I want us to make a tabletop machine that sows plug trays for small nurseries and seed firms. They sow one tray size all season, with temporary staff, and it's tedious work that they get wrong by hand. The tray is 560 x 280 x 50 mm, with 20 rows of 10 cells at 27.5 mm pitch, filled and damp, so 3 to 8 kg. Somebody puts a tray in at one end and takes it off at the other. In between it should get one seed in each cell, or up to four for herbs, with no more than one cell in twenty wrong. A single-seed tray should take a minute at most. Seeds run from lettuce to tomato, loose or pelleted, and a change of variety should take five minutes and leave no old seed behind.

It stands on a potting bench, so keep it within 1,300 mm long and 750 mm deep, and under 30 kg so that two people can move it. The shed is damp and dusty. They have a 230 V socket, of which we may use 150 W, and shop air at 5 bar, about 200 litres a minute. One press of a stop button must halt it and take the pressure off whatever moves. Their own handyman will look after it, so wearing parts should be things he can order anywhere and change with hand tools.

We'd build about 20 a year. We're a small sheet-metal and machine shop: nothing that needs its own mould or die, and remember that our lathe only takes short work, nowhere near half a metre.

**Design reasoning**

**What the tray asks for**

A tray has 20 rows, so one minute gives 3 s a row. Ten cells at 27.5 put the outer two 247.5 mm apart. The heaviest tray weighs 78 N. At a friction of 0.4 it needs 31 N to slide. For up to four seeds in a cell, the tray must stand still while the sowing action repeats, so sowing and moving on are separate motions.

**Picking up ten single seeds**

A perforated drum is fast, but its holes suit one seed size and each variety would need another drum. A lifting head with needles is easy to re-needle, but it needs one guide for the lift and another for the way across. I choose a hollow shaft with a row of needles that swings. With tips at 43 mm radius, turning from straight down to 25° below level moves them 39 mm across and 25 mm up, all on one pair of bearings.

The needles are blunt steel ones on standard Luer cones, changed by hand. Ten bores of 0.7 mm add up to 3.8 mm², and the narrowest airway in the shaft has 28 mm², so the last needle gets nearly the same vacuum as the first. At 9 kPa a bore holds 0.385 mm² x 0.009 N/mm² = 3.5 mN, about seven times the weight of a 50 mg pellet.

The shaft is 564 mm long, too much for our lathe. So it is a brass tube of 18 x 4, 415 long, with a short turned journal soldered into each end. The tube has 12 ports; the outer two lie beyond the trough and are plugged. The journals run in sealed two-bolt flange units of 15 bore.

A 16 bore, 50 stroke air cylinder turns the shaft through a 42 mm crank and uses 45 mm of its stroke. Pulling, it gives 0.5 N/mm² x 170 mm² less a tenth, or 76 N. At the worst lever of 34.5 mm that is 2.6 N m. The shaft needs only a fraction of that for seal drag and acceleration, so throttles set the speed. Two eccentric stops with polyurethane sleeves set pickup and release.

**Seed in, seed out**

Needles in still seed dig a hole and then come up empty. A folded stainless trough therefore hangs on a vertical slide and is shaken by an 8 bore piston vibrator, which gives up to 25 N. The slide is a plain polymer one, because balls would fret under such short strokes. The trough floats between two springs. The lower one has half the coils of the upper, so a 1 mm turn of the depth nut moves the trough by about a third of a millimetre. Pins end its travel at 3 mm either way. The needle tips' arc passes 4.7 mm from the trough's front slope at mid travel and 1.7 mm with the trough right up.

At release a puff throws each seed forward and 25° downward. An upright funnel wall would send it back towards the needle. I lean each mouth 25° towards its needle, and the far wall then turns the seed to within 25° of straight down, whether it bounces or slides. Ten steel tubes carry the seeds to 13.5 mm above the tray. The funnel block is milled acetal and comes off with two thumb screws.

**Moving on by one row**

A belt would need rollers, a motor and a tray without slip: half a millimetre lost per step is 10 mm by the last row. A pawl that pushes on the cells themselves starts afresh each time. It sinks 5 mm into the tray and pushes the front wall of the row to be sown until that row lies under the tubes. The stroke is 42 mm, under two cells, so each stroke gains one row.

A 12 bore cylinder gives 57 N, or 50 N after its seals, against the 31 N needed. A 10 bore gives 39 N before seals, which is too close. The pawl's tip hangs 24.5 mm below the rod, so a ground 8 mm bar beside the rod guides the carrier. Its two bushes, 15 mm apart, bear up to 31 N x 24.5 mm / 15 mm = 51 N each, and at a friction of 0.15 hold back 15 N more. That leaves 4 N to start the tray, too little to rely on: the bushes must stand farther apart, or the cylinder be a 16 bore, which has the same nose. At 120 mm/s a tray coasts about 2 mm past the pawl, and the stroke screw is set back by that much.

Two acetal guides keep the tray in line with the needles, with 1 mm of play. A light sensor level with the tubes tells when a tray is there and when it has gone.

**Table, bridge and cabinet**

With the first row under the tubes, the tray lies almost wholly on one side of them. After the last stroke it lies wholly on the other. That fixes the deck at 1,180 mm. A cabinet 147 mm deep on its end would make 1,327 mm, over the limit, so the cabinet stands behind and its face carries the far end of the bridge. A 6 mm aluminium plate stiffens that face. The near end is a 3 mm stainless plate. Between them run three slotted aluminium beams, along which trough, funnels and indexer can be shifted during setting up. The lowest fixed part, the index cylinder's block, clears the tray by 6.5 mm.

The frame is welded 25 x 25 x 2 aluminium tube. The near tube spans 800 mm between its feet. Its share of the machine, about 80 N, and half of an 8 kg tray, all taken at its middle, give at most 120 N x 800 mm / 4 / 895 mm³ = 27 MPa at a bolt hole, where welded 6063 yields at about 65. It sags 1.1 mm at most, and bridge and deck go down with it. The deck is 1.5 mm galvanised steel, powder coated, and weighs 6.7 kg. At 3 mm it would take the machine past 30 kg.

At 20 a year our own parts are made from stock. Sheet parts are laser cut and folded, brackets are sawn from standard angle and channel, and about ten kinds of piece are milled or turned. Cylinders, valves, bearings, needles and switches are catalogue parts.

**Air, wires and access**

Air passes a filter regulator and a dump valve to the valve manifold. A second regulator feeds a venturi ejector and so sets the vacuum. A clear cup catches seed and dust ahead of it. The blow-off joins at the shaft, so it never blows the cup's dust back to the needles. Hoses to the shaft have slack loops for its 65°, those to the index cylinder lie in its beam's slots, and those to the vibrator arch freely.

The stop button opens a latching relay. All valve coils drop and the dump valve vents the manifold, while the controller keeps its count of rows.

Frame, deck and cabinet go together first, then the beams, trough and indexer. The shaft slides in before the side plate closes the bridge; funnels, swing drive and electrics follow. To change seed, the operator draws the trough empty with a suction wand into the cup.

**Check against the brief**

- Bench space: met, 1,180 x 681 mm including shaft plug and door lock. The cover may add at most 120 mm to the length and 69 mm to the depth.
- Mass: met as drawn, about 25.2 kg. That leaves 4.8 kg for the cover below, which has yet to be weighed.
- Power: met. Controller 4 W, at most six of the eight coils at once 9 W, relay, sensors and losses make about 20 W.
- Air: ejector up to 46, vibrator up to 29 and cylinders 6 L/min make some 80 L/min, plus the blow-off. To be tested.
- One minute a tray: two swings 0.87 s, push 0.35 s, return 0.21 s and a short dwell make about 1.7 s a row, or 34 s. To be tested.
- One to four seeds a cell: to be tested. The selector has four positions, but the controller's program isn't in the model yet.
- One cell in twenty: to be tested. Springy pellets can bounce out, so the puff is throttled to about 1 m/s. With no check valve, some air also leaks into the vacuum through the idle blow-off line, and some of the puff escapes through the cup. If that costs too many seeds, the blow-off needs a check valve with a spring too stiff for the vacuum to open, and the vacuum hose a shut-off valve.
- Seed change in five minutes with none left: to be tested.
- Stop: to be tested. With 5/2 valves, swing and index would drop to rest as the manifold vents, and a cylinder could still be driven while its air leaves. So both have 5/3 valves with a vented centre, which cut the cylinder off and open both its sides. A throttle that passes 9 cm³ in a swing of 0.43 s lets out about 21 cm³/s, so a full swing cylinder of 10 cm³ falls from 5 bar to about 1 in half a second. That outlasts a whole swing, so one under way may not halt; each cylinder port then needs a vent past its throttle, opened by the stop relay. Any movement left in that time, and the unthrottled first stroke after a restart, which may call for a soft-start valve, have to be tested.
- Damp and dust: the door has a gasket and the face grommets. Sealing is to be tested.
- Hand tools and common spares: met for needles (Luer), bearings (KFL002) and both cylinders (ISO 6432); not shown for valves, vibrator and trough slide, for which a second source has to be found; missed for the pawl, the springs and the lane guides, which we must supply. The index cylinder needs only 42 mm, so it has a stock stroke of 80, where a 90 would be made to order. The springs must come from a catalogue, and their rates and fitted lengths have to be worked out for that.
- 8 kg tray: not met yet, as the pawl's drive has only 4 N to spare. The deck carries it at about 31 MPa, or 39 with its own weight, and such sheet yields at 140 or more. But a strip as long as the tray, resting freely along both edges, sags about 4 mm under it and 1 mm under its own weight, which would take the pawl out of the compost. Clamping the edges helps, but they too give a little between their spacers. So the deck also rests on the two cross tubes, either side of the pawl, by a 15 x 10 aluminium bar welded onto each. Even if one tube bears tray and deck, 144 N, at its middle, it gives only 144 N x (461 mm)³ / (48 x 69,000 N/mm² x 16,300 mm⁴) = 0.3 mm; how the tray rides over the softer deck beyond them is to be tested.

There are other trade-offs. The head fits this tray only. On a single middle foot at the near side, I estimate that about 100 N on a front corner would tip the machine. So the near tube has a foot 190 mm from each end, and tipping takes about 247 N x 347 mm / 186 mm = 460 N there, or 330 N on a far corner. Guarding is missed: the needle row is open, so is the pawl with its 57 N, and the cylinder's peak of 3.8 N m at 43 mm is 88 N at a fingertip. It must be settled before the first delivery: a hinged cover over both, with a switch that opens the stop relay, far enough off that needles and pawl rest before a hand arrives. Its shape has to be worked out, and its distance from the stopping time that the test gives.

The model that follows has neither the cover nor the catalogue springs yet. Next:

1. Draw the cover, and test it with the valves, feet and deck; they hold up its release.
2. Choose and draw the springs, mend the pawl's drive and write the controller's program; all three hold it up too.
3. Ask the buyer whether we may supply pawls and lane guides.

design.py (build123d, millimetres) builds the pieces and their assembly, and ends with product, the parts list, where each made piece names the folder of its shop programs. Its other words: bodies: what moves as one, the first standing still; joins: how the copies of a body hold; joints: a tree, each at 0 in the pose drawn; after: joints that move first; holds_by: the pair that keeps a setting, or hand, or load; stops: copies that meet at the end of a range; loops: pins that close a linkage; springs: their two ends; cables: drawn only; order: each copy with the way it comes from, and how far; show: about six seconds of the product at work; carries: the load of its use; yearly: how many are made in a year; spec: the ratings, loads, sizes and flows of such a product; drives: what moves each axis; tools: tool points with their payload. Part 1 of 4:

FILE: design.py
"""X runs along the table, y across it to the cabinet, z up. Trays travel toward -x."""

import functools
import math

from build123d import *


X, Y, Z = Vector(1, 0, 0), Vector(0, 1, 0), Vector(0, 0, 1)
CUT = Mode.SUBTRACT

# ---------------------------------------------------------------- sizes

# Screws: pitch, tap drill and clearance hole
PITCH = {3: 0.5, 4: 0.7, 5: 0.8, 6: 1.0}
TAP_DRILL = {3: 2.5, 4: 3.3, 5: 4.2, 6: 5.0}
CLEAR = {3: 3.4, 4: 4.5, 5: 5.5, 6: 6.6}
WASHER_T, WAVE_T, SERRATED_T = {4: 0.8, 5: 1.0, 6: 1.6}, 0.5, 0.5
NUT_H = {4: 3.2, 5: 4.7, 6: 5.2}
SINK = {3: 6.8, 4: 9.0, 5: 11.3}  # countersinks for ISO 10642
G18, G18_PITCH, G18_DRILL = 9.728, 0.907, 8.8  # ISO 228 G1/8
G14, G14_PITCH = 13.157, 1.337  # ISO 228 G1/4

# Table
TABLE_L, SPAN = 1180, 486
HALF = SPAN / 2
FOOT_H, TUBE, TUBE_WALL, TUBE_R = 40, 25, 2, 0.5
TUBE_Z, TUBE_TOP, RAIL_Y = FOOT_H + TUBE / 2, FOOT_H + TUBE, HALF - TUBE / 2
CROSS_X, ARM_L, TIE_Y, NEAR_FOOT_X, FAR_FOOT_X = 75, 120, 335, 400, 330
SPACER_D, SPACER_H = 16, 10
REST_W, REST_L = 15, 300  # bars that carry the deck on the cross tubes
DECK_W, DECK_T = 484, 1.5
DECK_Z = TUBE_TOP + SPACER_H
DECK_TOP = DECK_Z + DECK_T
GUIDE, GUIDE_T, STRIP_W = 30, 2, 25
GUIDE_TOP = DECK_TOP + GUIDE_T
END_BOLT_X, MID_BOLT_X, INNER_BOLT_X = 498, 318, 133
NEAR_BOLTS = [(s * x, -RAIL_Y) for x in (END_BOLT_X, MID_BOLT_X, INNER_BOLT_X) for s in (-1, 1)]
FAR_BOLTS = [(s * x, RAIL_Y) for x in (END_BOLT_X, INNER_BOLT_X) for s in (-1, 1)]
DECK_BOLTS = NEAR_BOLTS + FAR_BOLTS
DECK_BOLT_HOLE = 7
SLEEVE_D, SLEEVE_HOLE, SLEEVE_L = 10, 10.5, TUBE - TUBE_WALL  # they keep the bolts from crushing the tubes
STRIP_SPARE_X, DECK_SPARE, SPARE_D = 358, (-484, 196), 8  # spare holes
FEET = [(-NEAR_FOOT_X, -RAIL_Y), (NEAR_FOOT_X, -RAIL_Y), (-FAR_FOOT_X, RAIL_Y), (FAR_FOOT_X, RAIL_Y), (0, TIE_Y)]

# Bridge: a side plate and three level slotted beams, 20 series with slot 6
PLATE_L, PLATE_H, PLATE_T, PLATE_BOLT_X = 296, 200, 3, 117
BEAM, SLOT, SLOT_LIP, SLOT_INSIDE, SLOT_WALL, SLOT_DEPTH, SLOT_FLOOR, BEAM_WEB = 20, 6.2, 1.8, 11, 3.4, 6.1, 5.6, 1.5
LEFT_X, LEFT_Z, MID_X, MID_Z, INDEX_X, INDEX_Z = -138, 180, 22, 170, 138, 199
BEAM_SCREWS = [(x, z + s * BEAM / 2) for x, z in ((LEFT_X, LEFT_Z), (INDEX_X, INDEX_Z)) for s in (-1, 1)] + [(MID_X, MID_Z)]
KEY_SCREW = (MID_X, MID_Z + 14.1)  # its square nut lies on the middle beam and keeps it from turning
BEAM_TAP = 20
FACE_BOLT = (115, 196)  # draws the cabinet's face onto the stiffener

# Cabinet
CAB_W, CAB_H, CAB_D, SHEET, BEND_R, LIP = 300, 405, 123, 1.5, 1.5, 15
CAB_TOP, CAB_BACK, WALL_X, INSIDE_Y, FLOOR_Z = TUBE_TOP + CAB_H, HALF + CAB_D, CAB_W / 2, HALF + SHEET, TUBE_TOP + SHEET
CAB_MID, END_LIP = TUBE_TOP + CAB_H / 2, CAB_W - 2 * LIP - 1
CAB_BOLTS = [(s * CROSS_X, y) for s in (-1, 1) for y in (260, 288)]
DOOR_W, DOOR_H, DOOR_D, DOOR_GAP, DOOR_LAP, GASKET_T, GASKET_W, RELIEF = 296, 401, 21, 3, 1, 5, 12, 1.5
DOOR_BACK = CAB_BACK + DOOR_GAP + DOOR_D
CORNER_X, CORNER_UP, CORNER_LOW, GROMMET_HOLE = 128, 449, 87, 9
VIBRATOR_EXITS = [(-CORNER_X, 119), (-CORNER_X, CORNER_LOW)]
INDEX_EXITS = [(115, 169), (115, 153)]
REED_EXIT, SENSOR_EXIT = (CORNER_X, CORNER_LOW), (-CORNER_X, 103)
FACE_GROMMETS, FACE_PLUGS = VIBRATOR_EXITS + INDEX_EXITS + [REED_EXIT, SENSOR_EXIT], [(s * CORNER_X, CORNER_UP) for s in (-1, 1)]
PANEL_X, PANEL_PITCH, UPPER_ROW, LOWER_ROW, BUTTON_HOLE, BUSH_HOLE = 2, 35, 306, 244, 22.3, 12.2
COLUMNS = [PANEL_X + k * PANEL_PITCH for k in range(4)]
BUTTONS = [(x, UPPER_ROW) for x in COLUMNS[:3]]
SELECTORS = [(COLUMNS[3], UPPER_ROW), (COLUMNS[3], LOWER_ROW)]
TOGGLES, THROTTLE = [(COLUMNS[0], LOWER_ROW), (COLUMNS[2], LOWER_ROW)], (COLUMNS[1], LOWER_ROW)
DIN_Z, DIN_SCREW_X = 398, 74
DIN_L = 240
AIR_Y, FILTER_REG_Z, REG_Z, REG_BODY = 322, 405, 172, 40
REG_X = -WALL_X - REG_BODY / 2
ELBOW_HOLE, REG_SCREWS = 21, [(a * 10, b * 15) for a in (-1, 1) for b in (-1, 1)]  # each regulator is screwed to the wall by its port face
REG_FIXINGS = [(AIR_Y + y, z + dz) for z in (FILTER_REG_Z, REG_Z) for y, dz in REG_SCREWS]
REG_FEED_Z, GLAND_Z, MAINS_Y = 116, 87, 340
CUP_Y, CUP_Z, CUP_PORTS, CUP_SCREWS, SOCKET_HOLE = 274, 136, 12, 6, 11
LATCH_Y, LATCH_Z = 330, 369
LATCH_STROKE, KEEPER_X, KEEPER_FOOT, KEEPER_W, KEEPER_HOLE, KEEPER_END, KEEPER_LEAD, KEEPER_ANGLE = 8, 128, 22, 24, 7, 10, 12, 30
LOCK_X, LOCK_D, LOCK_FLATS, LOCK_PLAY, LOCK_SQUARE, CAM_REACH, CAM_W, CAM_T = 112, 22, 20, 0.3, 8, 33, 19, 2  # quarter-turn lock in the door
LOCK_GRIP = DOOR_BACK - CAB_BACK + SHEET  # its cam lies behind the shell's lip
EJECTOR_Y, EJECTOR_Z, EJECTOR_SCREWS = 335, 235, 16
HINGE_X, HINGE_Y, HINGE_ZS, HINGE_SCREWS = -156.5, CAB_BACK + DOOR_GAP / 2, (130, 405), 12.5
HINGE_WALL_Y, HINGE_DOOR_Y, CLINCH_HOLE = 354, 379, 5.4
HINGE_SCREW_ZS = [z + s * HINGE_SCREWS for z in HINGE_ZS for s in (-1, 1)]
FLOOR_STUD, DOOR_STUD, STUD_HOLE = (-98, 292), (-110, 180), 4  # earth studs
MANIFOLD_X, MANIFOLD_Y, MANIFOLD_SCREWS, VALVE_PITCH = 68, 322, (48, -16), 17
VALVE_XS = [MANIFOLD_X + (k - 2.5) * VALVE_PITCH for k in range(6)]
EJECTOR_T, EJECTOR_H, EJECTOR_PORT = 20, 28, 12
MANIFOLD_VENT, EJECTOR_VENT, VENT_HOLES = (102, 314), (WALL_X - SHEET - EJECTOR_T / 2, EJECTOR_Y), (18, 10)  # all used air leaves under the floor
WAND_D, WAND_WALL, WAND_L, WAND_MITRE, TAP_D, TAP_L, TAP_SOCKET = 10, 1, 140, 30, 20, 50, 15  # suction wand that empties the trough into the collector cup
STIFFENER_T, STIFFENER_HALF, STIFFENER_LOW, STIFFENER_TOP, LOBE_X, LOBE_LOW, HOSE_HOLE = 6, 146, 152, 224, 98, 110, 20
STIFFENER_Y = INSIDE_Y + STIFFENER_T
TOP_BRACKET, TOP_BRACKET_X, TOP_BRACKET_Y, TOP_SCREW_X = (30, 50, 55, 3), 80, 330, 61

# Needle shaft
HEAD_Y = -7
SHAFT_X, SHAFT_Z, SHAFT_D, SHAFT_WALL, SHAFT_TUBE_L, SHAFT_HOLE = -61, 199, 18, 4, 415, 20
JOURNAL_D, JOURNAL_L, COLLAR_L = 14.98, 57.5, 17
SPIGOT_D, SPIGOT_L, AIRWAY, PORT_DEPTH, PORT_DRILLED = 9.9, 15, 6, 9, 45
SHAFT_END = SHAFT_TUBE_L / 2 + COLLAR_L + JOURNAL_L  # too long for the lathe, so a tube with two soldered journals
BEARING_BOLTS, BEARING_FLANGE, BEARING_SCREW_Z = 26.5, 6.5, 15.8  # flange unit of the KFL002 kind
PORTS, CELL, NEEDLE_R, SEAT_R, SEAT_D = 12, 27.5, 43, 8, 8.5
PORT_YS = [(k - (PORTS - 1) / 2) * CELL for k in range(PORTS)]
CELL_YS, BLANK_YS = PORT_YS[1:-1], [PORT_YS[0], PORT_YS[-1]]
NEEDLES = len(CELL_YS)
RELEASE, SWING = 25, 65  # the needles let go 25 degrees under level and pick up pointing straight down

# Swing drive
CRANK_R, CRANK_T, CRANK_HUB, CRANK_ARM, CRANK_EAR, CRANK_SLIT, CRANK_BORE, CRANK_FILLET, CLAMP_X = 42, 15, 13, 9, 25, 1.5, 15, 4, -18
CRANK_ANGLE, PIVOT_ANGLE, PIVOT_REACH = -67, -22, 195
POST_D, POST_L = 14, 22
SWING_Y = STIFFENER_Y + POST_L + 6
CRANK_Y = SWING_Y - 5 - CRANK_T
STOP_D, STOP_L, STOP_OFFSET, STOP_RIM_D, STOP_RIM_T, BUFFER_D, BUFFER_BORE, BUFFER_L = 16, 15, 3, 19, 1.5, 22, 15.5, 13
SWING_BORE, SWING_STROKE, EYE_REACH = 16, 50, 34

# Trough and its suspension
SLIDE_X, SLIDE_T, SLIDE_L, SLIDE_LOW, SLIDE_TOP = LEFT_X + BEAM / 2, 8, 184, 145, 214
SLIDE_SCREWS = [(s * y, LEFT_Z + k * BEAM / 2) for y, k in ((80, 1), (48, -1)) for s in (-1, 1)]
GUIDE_Z, GUIDE_H, GUIDE_RAIL_L, GUIDE_RAIL_SCREWS, CARRIAGE_L, CARRIAGE_W = 177, 16, 60, 20, 42, 32  # size 15 plain guide: it runs dry, and has no balls to fret
CARRIAGE_SCREWS = [(a * 12.5, GUIDE_Z + b * 10) for a in (-1, 1) for b in (-1, 1)]
TROUGH_TRAVEL, STOP_PIN_D, STOP_PIN_Y = 3, 4, 12
STOP_PIN_ZS = [GUIDE_Z + s * (CARRIAGE_L / 2 + TROUGH_TRAVEL + STOP_PIN_D / 2) for s in (-1, 1)]
BACK_X, BACK_T, BACK_L, BACK_LOW, BACK_TOP = SLIDE_X + SLIDE_T + GUIDE_H, 4, 292, 160, 210
TROUGH_X, TROUGH_T, TROUGH_L, TROUGH_SCREW_Z, TROUGH_END_TOP = BACK_X + BACK_T, 1, 284, 201, 174
TROUGH_LINE = [(TROUGH_T / 2, BACK_TOP), (TROUGH_T / 2, 166), (40, 150.5), (69, 154.5), (69, 160)]  # middle of the sheet, from the back plate
PAD, PAD_L, PAD_Y = 18, 23, 120
VIB_BRACKET, VIB_BRACKET_TOP, VIB_SCREW_Y = (80, 60, 5, 40), 252, 12
VIB_BRACKET_X = TROUGH_X + TROUGH_T + VIB_BRACKET[2]
VIB_X, VIB_D, VIB_L, VIB_PORTS, VIB_STROKE = -110, 21, 84, (77, 48), 8
GUARD_D, GUARD_BORE, GUARD_L, GUARD_SEAT, GUARD_SEAT_D = 22, 18, 60, 9, 19.1
ROD_X, ROD_L, ROD_TOP, ROD_HOLE, ROD_BRACKET, ROD_SCREW_Y = -161, 150, 336, 8, (25, 25, 3, 40), 13
ROD_BRACKET_TOP = LEFT_Z + BEAM
SPRING_D, SPRING_WIRE = 12, 1.2
LOWER_SPRING, UPPER_SPRING = dict(fitted=24, free=35, coils=7), dict(fitted=49, free=61, coils=14)
SPRING_SEAT = VIB_BRACKET_TOP - VIB_BRACKET[2] - LOWER_SPRING["fitted"]
DEPTH_NUT_Z, DEPTH_TURNS = VIB_BRACKET_TOP + UPPER_SPRING["fitted"], 9

FUNNEL_X, FUNNEL_W, FUNNEL_L, FUNNEL_LOW, FUNNEL_H = -18, 20, 286, 153, 30
SEED_ROOM, BEVEL_ANGLE = 5, 30  # the bevel stands this far off the needles' tips, and leans this much from upright
MOUTH_D, MOUTH_Z, MOUTH_LEAN, THROAT_D, FUNNEL_SCREW_Y, FUNNEL_SCREW_Z = 16, 15, 25, 10, 4 * CELL, 13
DROP_D, DROP_WALL, DROP_L, DROP_SEAT, DROP_SEAT_D = 12, 1, 20, 7, 11.9
DROP_ANGLE, THUMB_Y = (40, 25, 3, 276), 124
DROP_ANGLE_X, DROP_ANGLE_TOP = FUNNEL_X + FUNNEL_W / 2, MID_Z + BEAM / 2 + DROP_ANGLE[2]

TRAY_W, LANE_PLAY, LANE_W, LANE_H, LANE_L, LANE_MITRE, LANE_SCREW_X, LANE_SLOT = 280, 1, 20, 15, 296, 45, 115, 16
LANE_YS = [HEAD_Y + s * (TRAY_W + LANE_PLAY + LANE_W) / 2 for s in (-1, 1)]
LANE_SCREWS = [(s * LANE_SCREW_X, y) for y in LANE_YS for s in (-1, 1)]

# Indexer: ISO 6432 cylinder with an M16 x 1.5 nose
PUSH_Y, PUSH_Z, INDEX_BORE, INDEX_STROKE, NOSE_X = -26, 146, 12, 80, 112
NOSE_D, NOSE_PITCH, NOSE_L, ROD_OUT, ROD_THREAD, CAP_D, CAP_L, PIVOT_BACK = 16, 1.5, 17, 22, 16, 20, 14, 10
CYLINDER_BASE, BARREL_WALL, PISTON_L = {12: 43, 16: 50}, 1, 10  # length without the stroke, by bore
NOSE_BLOCK, NOSE_BLOCK_TOP, NOSE_SCREW_Y = (16, 40, 42), 175, 11
INDEX_BRACKET, INDEX_BOLT_Y, REED_BACK = (40, 40, 4, NOSE_BLOCK[1]), 9, 52
CARRIER_X, CARRIER_L, CARRIER_NEAR, CARRIER_FAR, CARRIER_LOW, CARRIER_H, CARRIER_TAP = 85, 25, -22, 18, -12, 20, 12
BAR_Y, BAR_D, BAR_L, BAR_THREAD, BUSH_D, BUSH_L = -14, 8, 80, 11, 10, 10  # guide bar beside the piston rod, and its two bushes
FORK_Y, FORK_W, FORK_DEPTH, PAWL_SCREW_D, PAWL_SCREW_L, PAWL_THREAD = 8.5, 3.5, 20, 5, 10, 7  # the slot in which the pawl swings
PAWL_X, PAWL_Y, PAWL_Z, PAWL_T, PAWL_HOLE, PAWL_LIFT = -19.5, FORK_Y + FORK_W / 2, -4, 3, 5.2, 9
PAWL_PIN, PAWL_PIN_D, PAWL_PIN_L, PAWL_TAIL, PAWL_JAW = (9, -3.5), 4, 16, 12, 3.5  # from the pawl's axle, as are the next two lines
PAWL_TIP, PAWL_FACE, PAWL_RAMP, PAWL_BELLY, PAWL_NECK = (-53, -20.5), 8.5, 30, -14, (-34, -8.5)  # the tip stands 5 deep in the tray
PAWL_SEAT, PAWL_SEAT_H = (5, 7.5), 9
PAWL_SPRING_D, PAWL_SPRING_WIRE, PAWL_SPRING_HOLE, PAWL_SPRING = 6, 0.8, 6.3, dict(fitted=11.5, free=14.5, coils=7)  # 11 N, which is 1.5 N at the tip
STEP = 42  # under two cells, so each stroke gains one row; the pawl pushes that row's front wall until the row lies under the drop tubes
STOP_BRACKET, STOP_BRACKET_X, STOP_BRACKET_Y, STOP_FIX_YS = (25, 20, 3, 56), 4, -47, (-21, -8)

SENSOR_BRACKET, SENSOR_BRACKET_Y, SENSOR_HOLE, SENSOR_OFFSET, SENSOR_SLOT = (30, 40, 3, 90), 170, 18.5, 27, 27
SENSOR_X, SENSOR_Z, SENSOR_BRACKET_X = FUNNEL_X, SENSOR_EXIT[1], FUNNEL_X + SENSOR_OFFSET
SENSOR_BOLT = (SENSOR_BRACKET_X + 33, SENSOR_BRACKET_Y + 18)

# Tie mounts under the left beam and the index beam
MOUNT_T, MOUNT_LINE, MOUNT_HOSE_X = 3.2, 6.4, 4.5
MOUNTS = [(LEFT_X, y, LEFT_Z - BEAM) for y in (-66, 50, 160)] + [(INDEX_X, y, INDEX_Z - BEAM) for y in (40, 160)]
HOSE_CLIP = (INDEX_X + BEAM / 2, 100, INDEX_Z - BEAM / 2)  # one more, where the index hose leaves its slot

AIR_BAR = 5


def polar(angle, r=1.0):
    """A step in the x-z plane, the angle taken from +x toward +z."""
    return Vector(r * math.cos(math.radians(angle)), 0, r * math.sin(math.radians(angle)))


SHAFT = Vector(SHAFT_X, 0, SHAFT_Z)
CRANK_PIN, PIVOT = SHAFT + polar(CRANK_ANGLE, CRANK_R), SHAFT + polar(PIVOT_ANGLE, PIVOT_REACH)
STOP_SIDES = [(CRANK_ANGLE, 1), (CRANK_ANGLE - SWING, -1)]
STOPS = [SHAFT + polar(a, CRANK_R - 2) + polar(a + 90 * s, CRANK_ARM + BUFFER_D / 2) for a, s in STOP_SIDES]
STOP_SCREWS = [p + polar(a, STOP_OFFSET) for p, (a, s) in zip(STOPS, STOP_SIDES)]

# ---------------------------------------------------------------- features


def at(point, z=Z, x=None):
    """A place whose own z points along z."""
    return Location(Plane(origin=point, z_dir=z, x_dir=x or (Y if abs(Vector(z).X) > 0.99 else X - Vector(z) * Vector(z).X)))


def slab(x0, x1, y0, y1, z0, z1, mode=Mode.ADD):
    with Locations(((x0 + x1) / 2, (y0 + y1) / 2, (z0 + z1) / 2)):
        Box(abs(x1 - x0), abs(y1 - y0), abs(z1 - z0), mode=mode)


def peg(point, along, d, length, mode=Mode.ADD):
    with Locations(at(point, along)):
        Cylinder(d / 2, length, align=(Align.CENTER, Align.CENTER, Align.MIN), mode=mode)


def disc(d, z0, z1, mode=Mode.ADD):
    peg((0, 0, z0), Z, d, z1 - z0, mode)


def taper(point, along, d0, d1, length, mode=Mode.ADD):
    with Locations(at(point, along)):
        Cone(d0 / 2, d1 / 2, length, align=(Align.CENTER, Align.CENTER, Align.MIN), mode=mode)


def hexagon(flats, z0, z1, mode=Mode.ADD):
    with BuildSketch(Plane.XY.offset(z0)) as outline:
        RegularPolygon(flats / 2, 6, major_radius=False)
    extrude(outline.sketch, z1 - z0, mode=mode)


def turned(*points, mode=Mode.ADD):
    """Revolves an outline of (diameter, z) about z."""
    with BuildSketch(Plane.XZ) as outline:
        Polygon(*[(d / 2, z) for d, z in points], align=None)
    revolve(outline.sketch, Axis.Z, mode=mode)


def prism(points, plane, length, both=True, mode=Mode.ADD):
    with BuildSketch(plane) as outline:
        Polygon(*points, align=None)
    extrude(outline.sketch, length / 2 if both else length, dir=plane.z_dir, both=both, mode=mode)


def flutes(d, z0, z1, count, width):
    with Locations((0, 0, (z0 + z1) / 2)), PolarLocations(d / 2 + width / 5, count):
        Cylinder(width / 2, z1 - z0, mode=CUT)


def folded(line, t, r, plane, length):
    """A sheet of thickness t along a middle line that turns left at every corner, with inside radius r."""
    points = [Vector(*p) for p in line]
    lefts = [Z.cross((b - a).normalized()) for a, b in zip(points, points[1:])]
    mitres = [lefts[0], *[(a + b) / (1 + a.dot(b)) for a, b in zip(lefts, lefts[1:])], lefts[-1]]
    inner, outer = ([p + m * s * t / 2 for p, m in zip(points, mitres)] for s in (1, -1))
    with BuildSketch(plane) as outline:
        with BuildLine():
            FilletPolyline(*inner, radius=r)
            FilletPolyline(*outer, radius=r + t)
            Line(inner[0], outer[0])
            Line(inner[-1], outer[-1])
        make_face()
    extrude(outline.sketch, length / 2, both=True)


def angle_bar(size, plane):
    """A stock angle (leg, leg, wall, length) with its heel on the plane's origin."""
    a, b, t, length = size
    prism([(0, 0), (a, 0), (a, t), (t, t), (t, b), (0, b)], plane, length)


def hole(point, along, d, depth, **more):
    """A drilled hole; depth is that of its full diameter."""
    return dict(at=Vector(point), along=Vector(along), d=d, depth=depth, **more)


def tapped(point, along, m, depth, through=False):
    """A hole with a coarse thread; a blind one is drilled three pitches deeper."""
    return hole(point, along, TAP_DRILL[m], depth + (0 if through else 3 * PITCH[m]), tap=m, tap_depth=depth)


def drill(holes):
    for h in holes:
        d = h.get("ream", h["d"])
        peg(h["at"], h["along"], d, h["depth"], CUT)
        taper(h["at"] + h["along"] * h["depth"], h["along"], h["d"], 0, 0.3 * h["d"], CUT)
        if "tap" in h:
            peg(h["at"], h["along"], h["tap"], h["tap_depth"], CUT)
        if "countersink" in h:
            taper(h["at"], h["along"], h["countersink"], 0, h["countersink"] / 2, CUT)


def square_tube(plane, length):
    with BuildSketch(plane) as outline:
        RectangleRounded(TUBE, TUBE, TUBE_R)
        Rectangle(TUBE - 2 * TUBE_WALL, TUBE - 2 * TUBE_WALL, mode=CUT)
    extrude(outline.sketch, length / 2, both=True)


def across_tube(points, way):
    """Bolt holes through both walls; the first wall is opened for the sleeve."""
    return [hole(Vector(p) - way * TUBE / 2, way, d, depth) for p in points for d, depth in ((DECK_BOLT_HOLE, TUBE), (SLEEVE_HOLE, TUBE_WALL + 1))]


# ---------------------------------------------------------------- table

NEAR_TUBE_HOLES = across_tube([(x, 0) for x, _ in NEAR_BOLTS], -Z) + across_tube([(x, 0) for x, _ in FEET[:2]], Z) + across_tube([(s * PLATE_BOLT_X, 0) for s in (-1, 1)], Y)
FAR_TUBE_HOLES = across_tube([(x, 0) for x, _ in FAR_BOLTS], -Z) + across_tube([(x, 0) for x, _ in FEET[2:4]], Z)
ARM_HOLES = across_tube([(0, y - HALF - ARM_L / 2) for _, y in CAB_BOLTS[:2]], -Z)
TIE_HOLES = across_tube([(0, 0)], Z)
GUIDE_HOLES = [hole((x, y + DECK_W / 2 - GUIDE, GUIDE_T), -Z, DECK_BOLT_HOLE, GUIDE_T) for x, y in NEAR_BOLTS]
STRIP_Y = (DECK_W - STRIP_W) / 2
STRIP_HOLES = [hole((x, RAIL_Y - STRIP_Y, GUIDE_T), -Z, DECK_BOLT_HOLE, GUIDE_T) for x in [x for x, _ in FAR_BOLTS] + [-STRIP_SPARE_X, STRIP_SPARE_X]]
CROSS_L, TIE_L = SPAN - 2 * TUBE, 2 * CROSS_X - TUBE


def make_near_tube():
    with BuildPart() as part:
        square_tube(Plane.YZ, TABLE_L)
        drill(NEAR_TUBE_HOLES)
    return part.part


def make_far_tube():
    with BuildPart() as part:
        square_tube(Plane.YZ, TABLE_L)
        drill(FAR_TUBE_HOLES)
    return part.part


def make_cross_tube():
    with BuildPart() as part:
        square_tube(Plane.XZ, CROSS_L)
    return part.part


def make_cabinet_arm():
    with BuildPart() as part:
        square_tube(Plane.XZ, ARM_L)
        drill(ARM_HOLES)
    return part.part


def make_tie_tube():
    with BuildPart() as part:
        square_tube(Plane.YZ, TIE_L)
        drill(TIE_HOLES)
    return part.part


def make_sleeve():
    return ring(DECK_BOLT_HOLE, SLEEVE_D, SLEEVE_L)


def make_deck_spacer():
    with BuildPart() as part:
        disc(SPACER_D, 0, SPACER_H)
        chamfer(part.edges().filter_by(GeomType.CIRCLE).sort_by(Axis.Z)[-1], 0.5)
        disc(DECK_BOLT_HOLE, 0, SPACER_H, CUT)
    return part.part


def make_deck_rest():
    """Welded onto a cross tube, it keeps the deck from sagging under the tray."""
    with BuildPart() as part:
        slab(-REST_W / 2, REST_W / 2, -REST_L / 2, REST_L / 2, 0, SPACER_H)
    return part.part


def make_deck():
    with BuildPart() as part:
        with BuildSketch():
            RectangleRounded(TABLE_L, DECK_W, 1)
            with Locations(*DECK_BOLTS):
                Circle(DECK_BOLT_HOLE / 2, mode=CUT)
            with Locations(DECK_SPARE):
                Circle(SPARE_D / 2, mode=CUT)
            with Locations(*LANE_SCREWS):
                SlotOverall(LANE_SLOT, CLEAR[4], rotation=90, mode=CUT)
            with Locations(SENSOR_BOLT):
                SlotOverall(SENSOR_SLOT, CLEAR[6], mode=CUT)
        extrude(amount=DECK_T)
    return part.part


def make_tray_guide():
    with BuildPart() as part:
        angle_bar((GUIDE, GUIDE, GUIDE_T, TABLE_L), Plane((0, 0, 0), -Y, -X))
        drill(GUIDE_HOLES)
    return part.part


def make_edge_strip():
    with BuildPart() as part:
        slab(-TABLE_L / 2, TABLE_L / 2, -STRIP_W / 2, STRIP_W / 2, 0, GUIDE_T)
        drill(STRIP_HOLES)
    return part.part


LANE_HOLES = [tapped((s * LANE_SCREW_X, 0, 0), Z, 4, LANE_H, True) for s in (-1, 1)]


def make_lane_guide():
    """The tray runs along its side -y, and the mitres lead it in."""
    w, back = LANE_W / 2, LANE_W * math.tan(math.radians(LANE_MITRE))
    with BuildPart() as part:
        prism([(back - LANE_L / 2, -w), (LANE_L / 2 - back, -w), (LANE_L / 2, w), (-LANE_L / 2, w)], Plane.XY, LANE_H, both=False)
        drill(LANE_HOLES)
    return part.part


SENSOR_BRACKET_HOLES = [
    hole((SENSOR_BOLT[0] - SENSOR_BRACKET_X, SENSOR_BOLT[1] - SENSOR_BRACKET_Y, SENSOR_BRACKET[2]), -Z, CLEAR[6], SENSOR_BRACKET[2]),
    hole((-SENSOR_OFFSET, 0, SENSOR_Z - DECK_TOP), Y, SENSOR_HOLE, SENSOR_BRACKET[2])]


def make_sensor_bracket():
    with BuildPart() as part:
        angle_bar(SENSOR_BRACKET, Plane.YZ)
        drill(SENSOR_BRACKET_HOLES)
    return part.part


# ---------------------------------------------------------------- bridge; upright plates have their origin on the floor line

BEARING_HOLES = [(SHAFT_X + s * BEARING_BOLTS, SHAFT_Z) for s in (-1, 1)]
BRIDGE_HOLES = [(p, CLEAR[5]) for p in BEAM_SCREWS + [KEY_SCREW]] + [((SHAFT_X, SHAFT_Z), SHAFT_HOLE)]


def make_side_plate():
    with BuildPart() as part:
        with BuildSketch(Plane.XZ):
            with Locations((0, FOOT_H + PLATE_H / 2)):
                RectangleRounded(PLATE_L, PLATE_H, 1)
            for p, d in BRIDGE_HOLES + [(p, CLEAR[6]) for p in BEARING_HOLES] + [((s * PLATE_BOLT_X, TUBE_Z), DECK_BOLT_HOLE) for s in (-1, 1)]:
                with Locations(p):
                    Circle(d / 2, mode=CUT)
        extrude(amount=PLATE_T)
    return part.part


def beam_outline(cores):
    """The slotted section, in (x, z), round cores that stand at the given heights."""
    h = BEAM / 2
    half = [(SLOT / 2, h), (SLOT / 2, h - SLOT_LIP), (SLOT_INSIDE / 2, h - SLOT_LIP), (SLOT_INSIDE / 2, h - SLOT_WALL), (SLOT_FLOOR / 2, h - SLOT_DEPTH)]
    slot = half + [(-u, v) for u, v in reversed(half)]
    corner = [(h, h - 1), (h - 1, h)]
    low, high = cores[0], cores[-1]
    side = [(v, z - u) for z in cores for u, v in slot] + [(u, high + v) for u, v in corner + slot] + [(-u, high + v) for u, v in reversed(corner)]
    return side + [(-u, low + high - v) for u, v in side]


def beam_void():
    """The hollow between the two cores of the 20 x 40 section."""
    wall, waist = BEAM / 2 - SLOT_LIP, BEAM / 2 - SLOT_INSIDE / 2 - BEAM_WEB
    quarter = [(wall, waist), (SLOT_FLOOR / 2 + SLOT_DEPTH - waist, waist), (SLOT_FLOOR / 2, SLOT_DEPTH)]
    upper = quarter + [(-u, v) for u, v in reversed(quarter)]
    return upper + [(-u, -v) for u, v in upper]


def beam_holes(cores):
    return [hole((0, s * HALF, z), Y * -s, TAP_DRILL[5], BEAM_TAP + 3, tap=5, tap_depth=BEAM_TAP) for z in cores for s in (-1, 1)]


TALL_CORES, MID_CORES = [-BEAM / 2, BEAM / 2], [0]


def make_tall_beam():
    with BuildPart() as part:
        with BuildSketch(Plane.XZ):
            Polygon(*beam_outline(TALL_CORES), align=None)
            Polygon(*beam_void(), align=None, mode=CUT)
            with Locations(*[(0, z) for z in TALL_CORES]):
                Circle(TAP_DRILL[5] / 2, mode=CUT)
        extrude(amount=HALF, both=True)
        for h in beam_holes(TALL_CORES):
            peg(h["at"], h["along"], h["tap"], BEAM_TAP, CUT)
    return part.part


def make_middle_beam():
    with BuildPart() as part:
        with BuildSketch(Plane.XZ):
            Polygon(*beam_outline(MID_CORES), align=None)
            Circle(TAP_DRILL[5] / 2, mode=CUT)
        extrude(amount=HALF, both=True)
        for h in beam_holes(MID_CORES):
            peg(h["at"], h["along"], h["tap"], BEAM_TAP, CUT)
    return part.part


# ---------------------------------------------------------------- cabinet; origin on the floor line, under the middle of its face

FACE_HOLES = (
    BRIDGE_HOLES + [(p, CLEAR[6]) for p in BEARING_HOLES + [FACE_BOLT]] + [(p, BUTTON_HOLE) for p in BUTTONS]
    + [(p, BUSH_HOLE) for p in SELECTORS + TOGGLES + [THROTTLE]] + [((s * DIN_SCREW_X, DIN_Z), CLEAR[4]) for s in (-1, 1)]
    + [(p, GROMMET_HOLE) for p in FACE_GROMMETS + FACE_PLUGS])
LEFT_HOLES = (
    [((AIR_Y, z), ELBOW_HOLE) for z in (FILTER_REG_Z, REG_Z)] + [(p, CLEAR[4]) for p in REG_FIXINGS] + [((AIR_Y, REG_FEED_Z), GROMMET_HOLE), ((MAINS_Y, GLAND_Z), 16.2)]
    + [((CUP_Y + s * CUP_PORTS, CUP_Z), SOCKET_HOLE) for s in (-1, 1)] + [((CUP_Y, CUP_Z + s * CUP_SCREWS), CLEAR[4]) for s in (-1, 1)]
    + [((HINGE_WALL_Y, z), CLINCH_HOLE) for z in HINGE_SCREW_ZS])
RIGHT_HOLES = [((LATCH_Y, LATCH_Z), BUSH_HOLE)] + [((EJECTOR_Y, EJECTOR_Z + s * EJECTOR_SCREWS), CLEAR[4]) for s in (-1, 1)]
MANIFOLD_HOLES = [(MANIFOLD_X + s * MANIFOLD_SCREWS[0], MANIFOLD_Y + MANIFOLD_SCREWS[1]) for s in (-1, 1)]
FLOOR_HOLES = (
    [(p, DECK_BOLT_HOLE) for p in CAB_BOLTS + FEET[4:]] + [(p, CLEAR[4]) for p in MANIFOLD_HOLES] + [(FLOOR_STUD, STUD_HOLE)]
    + list(zip((MANIFOLD_VENT, EJECTOR_VENT), VENT_HOLES)))
ROOF_HOLES = [((-TOP_SCREW_X, TOP_BRACKET_Y), CLEAR[5])]
KEEPER_REACH = DOOR_BACK - SHEET - LATCH_Y
KEEPER_RAMP = polar(90 + KEEPER_ANGLE, KEEPER_LEAD)
KEEPER_LINE = [(-KEEPER_FOOT, SHEET / 2), (-SHEET / 2, SHEET / 2), (-SHEET / 2, KEEPER_REACH + KEEPER_END), (KEEPER_RAMP.X - SHEET / 2, KEEPER_REACH + KEEPER_END + KEEPER_RAMP.Z)]


def make_cabinet_shell():
    """Face, side walls and their return lips."""
    x, y0, y1 = WALL_X - SHEET / 2, SHEET / 2, CAB_D - SHEET / 2
    with BuildPart() as part:
        folded([(LIP - WALL_X, y1), (-x, y1), (-x, y0), (x, y0), (x, y1), (WALL_X - LIP, y1)], SHEET, BEND_R, Plane.XY.offset(CAB_MID), CAB_H - 2 * SHEET)
        for (u, z), d in FACE_HOLES:
            peg((u, 0, z), Y, d, SHEET, CUT)
        for s, holes in ((-1, LEFT_HOLES), (1, RIGHT_HOLES)):
            for (y, z), d in holes:
                peg((s * WALL_X, y - HALF, z), X * -s, d, SHEET, CUT)
    return part.part


def cabinet_end(holes):
    """A plate that closes the shell, lying on z = 0, with a lip turned up between the shell's lips."""
    root = CAB_D - SHEET - BEND_R
    with BuildSketch() as plan:
        with Locations((0, CAB_D / 2)):
            RectangleRounded(CAB_W, CAB_D, BEND_R + SHEET)
        with Locations((0, root - RELIEF)):
            Rectangle(END_LIP + 2 * RELIEF, LIP, align=(Align.CENTER, Align.MIN), mode=CUT)
        for (x, y), d in holes:
            with Locations((x, y - HALF)):
                Circle(d / 2, mode=CUT)
    extrude(plan.sketch, SHEET)
    folded([(root - RELIEF, SHEET / 2), (CAB_D - SHEET / 2, SHEET / 2), (CAB_D - SHEET / 2, LIP)], SHEET, BEND_R, Plane.YZ, END_LIP)


def make_cabinet_floor():
    with BuildPart() as part:
        cabinet_end(FLOOR_HOLES)
    return part.part


def make_cabinet_roof():
    """It is fitted upside down."""
    with BuildPart() as part:
        cabinet_end(ROOF_HOLES)
    return part.part


def lock_outline(play=0.0):
    """A round with two flats, which keep the lock from turning in the door."""
    with BuildSketch() as plan:
        Circle((LOCK_D + play) / 2)
        Rectangle(LOCK_FLATS + play, 2 * LOCK_D, mode=Mode.INTERSECT)
    return plan.sketch


def make_door():
    """A tray that lies on z = 0 with its flanges up; its y is the cabinet's z, from the door's middle."""
    a, b = DOOR_W / 2 - SHEET - BEND_R, DOOR_H / 2 - SHEET - BEND_R
    with BuildPart() as part:
        for half, along, plane in ((DOOR_W / 2, b, Plane.XZ), (DOOR_H / 2, a, Plane.YZ)):
            u = half - SHEET / 2
            folded([(-u, DOOR_D), (-u, SHEET / 2), (u, SHEET / 2), (u, DOOR_D)], SHEET, BEND_R, plane, 2 * (along - RELIEF))
        for s in (-1, 1):  # above the reliefs the flanges close the corners
            slab(s * DOOR_W / 2, s * (DOOR_W / 2 - SHEET), -b - DOOR_LAP, b + DOOR_LAP, SHEET + BEND_R + RELIEF, DOOR_D)
            slab(-a - DOOR_LAP, a + DOOR_LAP, s * DOOR_H / 2, s * (DOOR_H / 2 - SHEET), SHEET + BEND_R + RELIEF, DOOR_D)
        for z in HINGE_SCREW_ZS:
            peg((-DOOR_W / 2, z - CAB_MID, DOOR_BACK - HINGE_DOOR_Y), X, CLINCH_HOLE, SHEET, CUT)
        peg((DOOR_STUD[0], DOOR_STUD[1] - CAB_MID, 0), Z, STUD_HOLE, SHEET, CUT)
        extrude(lock_outline(LOCK_PLAY).moved(Pos(LOCK_X, 0)), SHEET, mode=CUT)
    return part.part


def make_keeper():
    """The latch's eye, spot welded into the door; its bent end pushes the pin back as the door shuts."""
    with BuildPart() as part:
        folded(KEEPER_LINE, SHEET, BEND_R, Plane.XZ, KEEPER_W)
        peg((0, 0, KEEPER_REACH), -X, KEEPER_HOLE, SHEET, CUT)
    return part.part


def make_door_gasket():
    """The door's rim squeezes it by 40% at the hinges, and by 30% where the latch has its play."""
    with BuildPart() as part:
        with BuildSketch():
            RectangleRounded(DOOR_W + 2, DOOR_H + 2, 2)
            RectangleRounded(DOOR_W + 2 - 2 * GASKET_W, DOOR_H + 2 - 2 * GASKET_W, 2, mode=CUT)
        extrude(amount=GASKET_T)
    return part.part


STIFFENER_HOLES = (
    [tapped((x, 0, z), Y, 6, STIFFENER_T, True) for x, z in BEARING_HOLES + [FACE_BOLT]] + [tapped(p, Y, 5, STIFFENER_T, True) for p in STOP_SCREWS]
    + [hole(PIVOT, Y, CLEAR[5], STIFFENER_T, countersink=SINK[5])] + [hole((x, 0, z), Y, CLEAR[5], STIFFENER_T) for x, z in BEAM_SCREWS + [KEY_SCREW]])


def make_stiffener():
    """Backs the cabinet's face, and carries the swing cylinder and its stops."""
    with BuildPart() as part:
        with BuildSketch(Plane.XZ) as plan:
            Polygon((-STIFFENER_HALF, STIFFENER_LOW), (LOBE_X - (STIFFENER_LOW - LOBE_LOW), STIFFENER_LOW), (LOBE_X, LOBE_LOW), (STIFFENER_HALF, LOBE_LOW),
                    (STIFFENER_HALF, STIFFENER_TOP), (-STIFFENER_HALF, STIFFENER_TOP), align=None)
            fillet(plan.vertices(), 3)
            with Locations((SHAFT_X, SHAFT_Z)):
                Circle(SHAFT_HOLE / 2, mode=CUT)
            SlotArc(Edge.make_line(*INDEX_EXITS), HOSE_HOLE, mode=CUT)
        extrude(amount=-STIFFENER_T)
        drill(STIFFENER_HOLES)
    return part.part


TOP_BRACKET_HOLES = [hole((TOP_SCREW_X - TOP_BRACKET_X, 0, -TOP_BRACKET[2] / 2), Z, CLEAR[5], TOP_BRACKET[3])]


def make_top_bracket():
    w, length, h, t = TOP_BRACKET
    with BuildPart() as part:
        slab(-w, 0, -length / 2, length / 2, -h / 2, h / 2)
        slab(-w, -t, -length / 2, length / 2, t - h / 2, h / 2 - t, CUT)
        drill(TOP_BRACKET_HOLES)
    return part.part


# ---------------------------------------------------------------- needle shaft and its drive


def make_needle_tube():
    """Along y, with the needle ports toward +x."""
    with BuildPart() as part:
        with BuildSketch(Plane.XZ):
            Circle(SHAFT_D / 2)
            Circle(SHAFT_D / 2 - SHAFT_WALL, mode=CUT)
        extrude(amount=SHAFT_TUBE_L / 2, both=True)
        for y in PORT_YS:
            peg((SEAT_R, HEAD_Y + y, 0), X, SEAT_D, SHAFT_WALL, CUT)
            peg((0, HEAD_Y + y, 0), X, 5, SEAT_R, CUT)
    return part.part


def make_journal():
    """z = 0 is the shoulder that meets the tube; the far end is tapped G1/8."""
    end = COLLAR_L + JOURNAL_L
    with BuildPart() as part:
        turned((AIRWAY, -SPIGOT_L), (SPIGOT_D - 1, -SPIGOT_L), (SPIGOT_D, 0.5 - SPIGOT_L), (SPIGOT_D, 0), (SHAFT_D, 0), (SHAFT_D, COLLAR_L),
               (JOURNAL_D, COLLAR_L), (JOURNAL_D, end - 0.5), (JOURNAL_D - 1, end), (AIRWAY, end))
        drill([hole((0, 0, end), -Z, G18_DRILL, PORT_DRILLED, tap=G18, tap_depth=PORT_DEPTH)])
    return part.part


def crank_outline():
    with BuildSketch() as plan:
        Circle(CRANK_HUB)
        with Locations(((CRANK_R - CRANK_EAR) / 2, 0)):
            Rectangle(CRANK_R + CRANK_EAR, 2 * CRANK_ARM)
        with Locations((CRANK_R, 0)):
            Circle(CRANK_ARM)
        fillet([v for v in plan.vertices() if abs(abs(v.Y) - CRANK_ARM) < 0.01 and abs(v.X) < CRANK_HUB], CRANK_FILLET)
        fillet(plan.vertices().group_by(Axis.X)[0], 1)
    return plan.sketch


def make_crank():
    """A slit hub clamps the journal, and a set screw keeps the setting."""
    with BuildPart() as part:
        extrude(crank_outline(), CRANK_T)
        disc(CRANK_BORE, 0, CRANK_T, CUT)
        taper((0, 0, CRANK_T), -Z, CRANK_BORE + 1, CRANK_BORE, 0.5, CUT)
        peg((CRANK_R, 0, 0), Z, 5, CRANK_T, CUT)
        peg((CLAMP_X, 0, CRANK_T / 2), Y, CLEAR[5], CRANK_ARM, CUT)
        peg((CLAMP_X, 0, CRANK_T / 2), -Y, 5, CRANK_ARM, CUT)
        peg((0, 0, CRANK_T / 2), Y, 4, CRANK_HUB, CUT)
        slab(-CRANK_EAR, 0, -CRANK_SLIT / 2, CRANK_SLIT / 2, 0, CRANK_T, CUT)
    return part.part


def make_pivot_post():
    """Tapped M5 right through."""
    with BuildPart() as part:
        disc(POST_D, 0, POST_L)
        chamfer(part.edges().filter_by(GeomType.CIRCLE).sort_by(Axis.Z)[-1], 0.5)
        disc(5, 0, POST_L, CUT)
    return part.part


STOP_HOLES = [hole((STOP_OFFSET, 0, STOP_L), -Z, CLEAR[5], STOP_L)]


def make_eccentric_stop():
    """Turned on its screw, it shifts an end of the swing by 4 degrees either way; its rim keeps the buffer on."""
    with BuildPart() as part:
        disc(STOP_D, 0, STOP_L)
        chamfer(part.edges().filter_by(GeomType.CIRCLE).sort_by(Axis.Z)[0], 0.5)
        disc(STOP_RIM_D, STOP_L - STOP_RIM_T, STOP_L)
        drill(STOP_HOLES)
    return part.part


# ---------------------------------------------------------------- trough

SLIDE_HOLES = (
    [hole((0, y, z), X, CLEAR[5], SLIDE_T) for y, z in SLIDE_SCREWS]
    + [hole((0, 0, GUIDE_Z + s * GUIDE_RAIL_SCREWS), X, CLEAR[4], SLIDE_T, countersink=SINK[4]) for s in (-1, 1)]
    + [hole((0, STOP_PIN_Y, z), X, STOP_PIN_D - 0.2, SLIDE_T, ream=STOP_PIN_D - 0.03) for z in STOP_PIN_ZS])


def make_slide_plate():
    with BuildPart() as part:
        with BuildSketch(Plane.YZ):
            with Locations((0, (SLIDE_LOW + SLIDE_TOP) / 2)):
                RectangleRounded(SLIDE_L, SLIDE_TOP - SLIDE_LOW, 1)
        extrude(amount=SLIDE_T)
        drill(SLIDE_HOLES)
    return part.part


BACK_HOLES = (
    [hole((BACK_T, y, z), -X, CLEAR[3], BACK_T, countersink=SINK[3]) for y, z in CARRIAGE_SCREWS]
    + [tapped((BACK_T, s * VIB_SCREW_Y, TROUGH_SCREW_Z), -X, 4, BACK_T, True) for s in (-1, 1)])


def make_back_plate():
    with BuildPart() as part:
        with BuildSketch(Plane.YZ):
            with Locations((0, (BACK_LOW + BACK_TOP) / 2)):
                RectangleRounded(BACK_L, BACK_TOP - BACK_LOW, 1)
            with Locations((-PAD_Y, TROUGH_SCREW_Z), (PAD_Y, TROUGH_SCREW_Z)):
                Circle(CLEAR[4] / 2, mode=CUT)
        extrude(amount=BACK_T)
        drill(BACK_HOLES)
    return part.part


def make_trough():
    """Its two slopes gather the seed under the needles; front slope and lip stay 4.5 clear of their tips."""
    with BuildPart() as part:
        folded(TROUGH_LINE, TROUGH_T, TROUGH_T, Plane.XZ, TROUGH_L)
        for y in (-PAD_Y, -VIB_SCREW_Y, VIB_SCREW_Y, PAD_Y):
            peg((0, y, TROUGH_SCREW_Z), X, CLEAR[4], TROUGH_T, CUT)
    return part.part


def make_trough_end():
    _, (_, knee), (vee_x, vee), (lip_x, lip_low), (_, lip_top) = TROUGH_LINE
    e = TROUGH_T / 2
    with BuildPart() as part:
        prism([(0, TROUGH_END_TOP), (0, knee - e), (vee_x, vee - TROUGH_T), (lip_x + e, lip_low - e), (lip_x + e, lip_top)], Plane.XZ, TROUGH_T)
    return part.part


PAD_HOLES = [tapped((0, 0, 0), -X, 4, 12)]


def make_steady_pad():
    """Keeps an end of the trough from swinging against the beam."""
    with BuildPart() as part:
        slab(-PAD_L, 0, -PAD / 2, PAD / 2, -PAD / 2, PAD / 2)
        drill(PAD_HOLES)
    return part.part


VIB_BRACKET_HOLES = (
    [hole((VIB_X - VIB_BRACKET_X, 0, 0), -Z, CLEAR[6], VIB_BRACKET[2]), hole((ROD_X - VIB_BRACKET_X, 0, 0), -Z, ROD_HOLE, VIB_BRACKET[2])]
    + [hole((0, s * VIB_SCREW_Y, TROUGH_SCREW_Z - VIB_BRACKET_TOP), -X, CLEAR[4], VIB_BRACKET[2]) for s in (-1, 1)])


def make_vibrator_bracket():
    with BuildPart() as part:
        angle_bar(VIB_BRACKET, Plane((0, 0, 0), -X, -Y))
        drill(VIB_BRACKET_HOLES)
    return part.part


def make_guard_tube():
    """Keeps fingers off the vibrator's piston."""
    with BuildPart() as part:
        turned((GUARD_SEAT_D + 0.8, 0), (GUARD_D, 0), (GUARD_D, GUARD_L - 0.5), (GUARD_D - 1, GUARD_L), (GUARD_BORE, GUARD_L), (GUARD_BORE, GUARD_SEAT),
               (GUARD_SEAT_D, GUARD_SEAT), (GUARD_SEAT_D, 0.4))
    return part.part


ROD_BRACKET_HOLES = (
    [hole((ROD_X - LEFT_X + BEAM / 2, 0, 0), -Z, CLEAR[6], ROD_BRACKET[2])]
    + [hole((0, s * ROD_SCREW_Y, -BEAM / 2), -X, CLEAR[5], ROD_BRACKET[2]) for s in (-1, 1)])


def make_rod_bracket():
    with BuildPart() as part:
        angle_bar(ROD_BRACKET, Plane((0, 0, 0), -X, -Y))
        drill(ROD_BRACKET_HOLES)
    return part.part


def make_lower_spring():
    return ring(SPRING_D - 2 * SPRING_WIRE, SPRING_D, LOWER_SPRING["fitted"])


def make_upper_spring():
    return ring(SPRING_D - 2 * SPRING_WIRE, SPRING_D, UPPER_SPRING["fitted"])


def make_wand():
    """Its slanted mouth reaches the trough's vee behind the needle shaft."""
    slope = math.tan(math.radians(WAND_MITRE))
    with BuildPart() as part:
        disc(WAND_D, 0, WAND_L + WAND_D * slope)
        disc(WAND_D - 2 * WAND_WALL, 0, WAND_L + WAND_D * slope, CUT)
        split(bisect_by=Plane((0, 0, WAND_L), z_dir=polar(90 + WAND_MITRE)), keep=Keep.BOTTOM)
    return part.part


# ---------------------------------------------------------------- funnels

FUNNEL_HOLES = [tapped((FUNNEL_W / 2, s * FUNNEL_SCREW_Y, FUNNEL_SCREW_Z), -X, 4, 11) for s in (-1, 1)]
BEVEL_SPOT, BEVEL_SLOPE = SHAFT + polar(-BEVEL_ANGLE, NEEDLE_R + SEED_ROOM) - Vector(FUNNEL_X, 0, FUNNEL_LOW), math.tan(math.radians(BEVEL_ANGLE))

BEVEL_TOP, BEVEL_LOW = BEVEL_SPOT.X + (FUNNEL_H - BEVEL_SPOT.Z) * BEVEL_SLOPE, BEVEL_SPOT.Z - (BEVEL_SPOT.X + FUNNEL_W / 2) / BEVEL_SLOPE


def make_funnel_block():
    """The bevel lets the needles swing up with their seed. Each mouth leans toward its needle, so that its far wall is a hood which turns the blown seed down the throat."""
    w = FUNNEL_W / 2
    with BuildPart() as part:
        prism([(-w, 0), (w, 0), (w, FUNNEL_H), (BEVEL_TOP, FUNNEL_H), (-w, BEVEL_LOW)], Plane.XZ, FUNNEL_L)
        with BuildSketch(Plane.XZ) as section:
            with Locations((0, FUNNEL_H / 2)):
                SlotCenterToCenter(FUNNEL_H, MOUTH_D, rotation=90)
            split(bisect_by=Plane.YZ)
        mouth = revolve(section.sketch, Axis.Z, mode=Mode.PRIVATE)
        for y in CELL_YS:
            with Locations(at((0, y, MOUTH_Z), polar(90 + MOUTH_LEAN))):
                add(mouth, mode=CUT)
            peg((0, y, 0), Z, THROAT_D, MOUTH_Z, CUT)
            peg((0, y, 0), Z, DROP_SEAT_D, DROP_SEAT, CUT)
            taper((0, y, 0), Z, DROP_SEAT_D + 1, DROP_SEAT_D, 0.5, CUT)
        drill(FUNNEL_HOLES)
    return part.part


def make_drop_tube():
    """Knurled where it is pressed into the block; it ends 13.5 above a tray of 50, and the pawl passes under it."""
    with BuildPart() as part:
        disc(DROP_D, 0, DROP_L)
        chamfer(part.edges().filter_by(GeomType.CIRCLE).sort_by(Axis.Z)[-1], 0.5)
        disc(DROP_D - 2 * DROP_WALL, 0, DROP_L, CUT)
    return part.part


DROP_ANGLE_HOLES = (
    [hole((MID_X - DROP_ANGLE_X, s * THUMB_Y, 0), -Z, CLEAR[5], DROP_ANGLE[2]) for s in (-1, 1)]
    + [hole((0, s * FUNNEL_SCREW_Y, FUNNEL_LOW + FUNNEL_SCREW_Z - DROP_ANGLE_TOP), X, CLEAR[4], DROP_ANGLE[2]) for s in (-1, 1)])


def make_drop_angle():
    with BuildPart() as part:
        angle_bar(DROP_ANGLE, Plane((0, 0, 0), X, Y))
        drill(DROP_ANGLE_HOLES)
    return part.part


# ---------------------------------------------------------------- indexer

INDEX_BRACKET_X, NOSE_BLOCK_X = INDEX_X - BEAM / 2, NOSE_X - NOSE_BLOCK[0] / 2
INDEX_BRACKET_HOLES = (
    [hole((0, s * INDEX_BOLT_Y, INDEX_Z - BEAM / 2 - NOSE_BLOCK_TOP), -X, CLEAR[5], INDEX_BRACKET[2]) for s in (-1, 1)]
    + [hole((NOSE_BLOCK_X - INDEX_BRACKET_X, s * NOSE_SCREW_Y, 0), Z, CLEAR[5], INDEX_BRACKET[2]) for s in (-1, 1)])


def make_index_bracket():
    with BuildPart() as part:
        angle_bar(INDEX_BRACKET, Plane((0, 0, 0), -X, Y))
        drill(INDEX_BRACKET_HOLES)
    return part.part


NOSE_UP = NOSE_BLOCK_TOP - PUSH_Z
NOSE_HOLES = (
    [hole((NOSE_BLOCK[0] / 2, 0, 0), -X, NOSE_D - NOSE_PITCH, NOSE_BLOCK[0], tap=NOSE_D, tap_depth=NOSE_BLOCK[0], pitch=NOSE_PITCH)]
    + [tapped((0, s * NOSE_SCREW_Y, NOSE_UP), -Z, 5, 11) for s in (-1, 1)] + [tapped((-NOSE_BLOCK[0] / 2, BAR_Y, 0), X, 6, NOSE_BLOCK[0], True)])


def make_nose_block():
    t, w, h = NOSE_BLOCK
    with BuildPart() as part:
        slab(-t / 2, t / 2, -w / 2, w / 2, NOSE_UP - h, NOSE_UP)
        drill(NOSE_HOLES)
    return part.part


PAWL_SPRING_FLOOR = Vector(PAWL_X + PAWL_SEAT[0] + PAWL_SPRING["fitted"], PAWL_Y, PAWL_Z + PAWL_SEAT[1])
CARRIER_HOLES = [
    hole((0, 0, 0), -X, TAP_DRILL[6], CARRIER_TAP + 2, tap=6, tap_depth=CARRIER_TAP),
    hole((0, BAR_Y, 0), -X, BUSH_D - 0.2, CARRIER_L, ream=BUSH_D),
    tapped((PAWL_X, CARRIER_FAR, PAWL_Z), -Y, 4, CARRIER_FAR - FORK_Y + PAWL_THREAD + 2),
    hole((PAWL_X, CARRIER_FAR, PAWL_Z), -Y, PAWL_SCREW_D + 0.1, CARRIER_FAR - PAWL_Y - 1),
    hole((PAWL_X + PAWL_PIN[0], CARRIER_FAR, PAWL_Z + PAWL_PIN[1]), -Y, PAWL_PIN_D - 0.2, PAWL_PIN_L + 2, ream=PAWL_PIN_D - 0.03),
    hole((-CARRIER_L, PAWL_Y, PAWL_SPRING_FLOOR.Z), X, PAWL_SPRING_HOLE, CARRIER_L + PAWL_SPRING_FLOOR.X)]


def make_pawl_carrier():
    """Screwed onto the piston rod, and carried by the guide bar; its front meets the stroke screw on the rod's axis."""
    with BuildPart() as part:
        slab(-CARRIER_L, 0, CARRIER_NEAR, CARRIER_FAR, CARRIER_LOW, CARRIER_LOW + CARRIER_H)
        drill(CARRIER_HOLES)
        slab(-CARRIER_L, FORK_DEPTH - CARRIER_L, FORK_Y, FORK_Y + FORK_W, CARRIER_LOW, CARRIER_LOW + CARRIER_H, CUT)
    return part.part


def make_pawl():
    """Its spring sinks the tip into the compost. It pushes with its front and rides back over a cell wall on its ramp; the pin in its notch ends its swing."""
    (pin_x, pin_z), (tip_x, tip_z), (seat_x, seat_z), r = PAWL_PIN, PAWL_TIP, PAWL_SEAT, PAWL_PIN_D / 2
    lifted = pin_x * math.sin(math.radians(PAWL_LIFT)) + pin_z * math.cos(math.radians(PAWL_LIFT))
    heel = tip_x + (PAWL_BELLY - tip_z) / math.tan(math.radians(PAWL_RAMP))
    low, top, shelf = pin_z - r - PAWL_JAW, seat_z + PAWL_SEAT_H / 2, seat_z - PAWL_SEAT_H / 2
    with BuildPart() as part:
        with BuildSketch(Plane.XZ) as plan:
            Polygon(PAWL_TIP, (heel, PAWL_BELLY), (0, low), (PAWL_TAIL, low), (PAWL_TAIL, shelf), (seat_x, shelf), (seat_x, top), (0, top), (-seat_x, shelf), PAWL_NECK,
                    (tip_x, tip_z + PAWL_FACE), align=None)
            fillet([v for v in plan.vertices() if v.Y > top - 0.1 or v.X > PAWL_TAIL - 0.1 or (v.X < tip_x + 0.1 and v.Y > tip_z + 0.1)], 1)
            fillet(plan.vertices().sort_by(Axis.Y)[0], 0.3)
            with Locations((pin_x - r - 1, pin_z - r)):
                Rectangle(PAWL_TAIL, lifted - pin_z + 2 * r, align=Align.MIN, mode=CUT)
            Circle(PAWL_HOLE / 2, mode=CUT)
        extrude(amount=PAWL_T / 2, both=True)
    return part.part


def make_pawl_spring():
    return ring(PAWL_SPRING_D - 2 * PAWL_SPRING_WIRE, PAWL_SPRING_D, PAWL_SPRING["fitted"])


STOP_BRACKET_TOP = MID_Z - BEAM / 2
STOP_BRACKET_HOLES = (
    [hole((0, PUSH_Y - STOP_BRACKET_Y, PUSH_Z - STOP_BRACKET_TOP), X, CLEAR[5], STOP_BRACKET[2])]
    + [hole((MID_X - STOP_BRACKET_X, y, 0), -Z, CLEAR[5], STOP_BRACKET[2]) for y in STOP_FIX_YS])


def make_stop_bracket():
    """Carries the stroke screw under the middle beam."""
    with BuildPart() as part:
        angle_bar(STOP_BRACKET, Plane((0, 0, 0), X, Y))
        drill(STOP_BRACKET_HOLES)
    return part.part


# ---------------------------------------------------------------- standard parts


@functools.cache
def ring(bore, d, t):
    with BuildPart() as part:
        disc(d, 0, t)
        disc(bore, 0, t, CUT)
    return part.part


def shank(m, length, top=0.0):
    turned((0, top), (m, top), (m, 0.12 * m - length), (0.78 * m, -length), (0, -length))
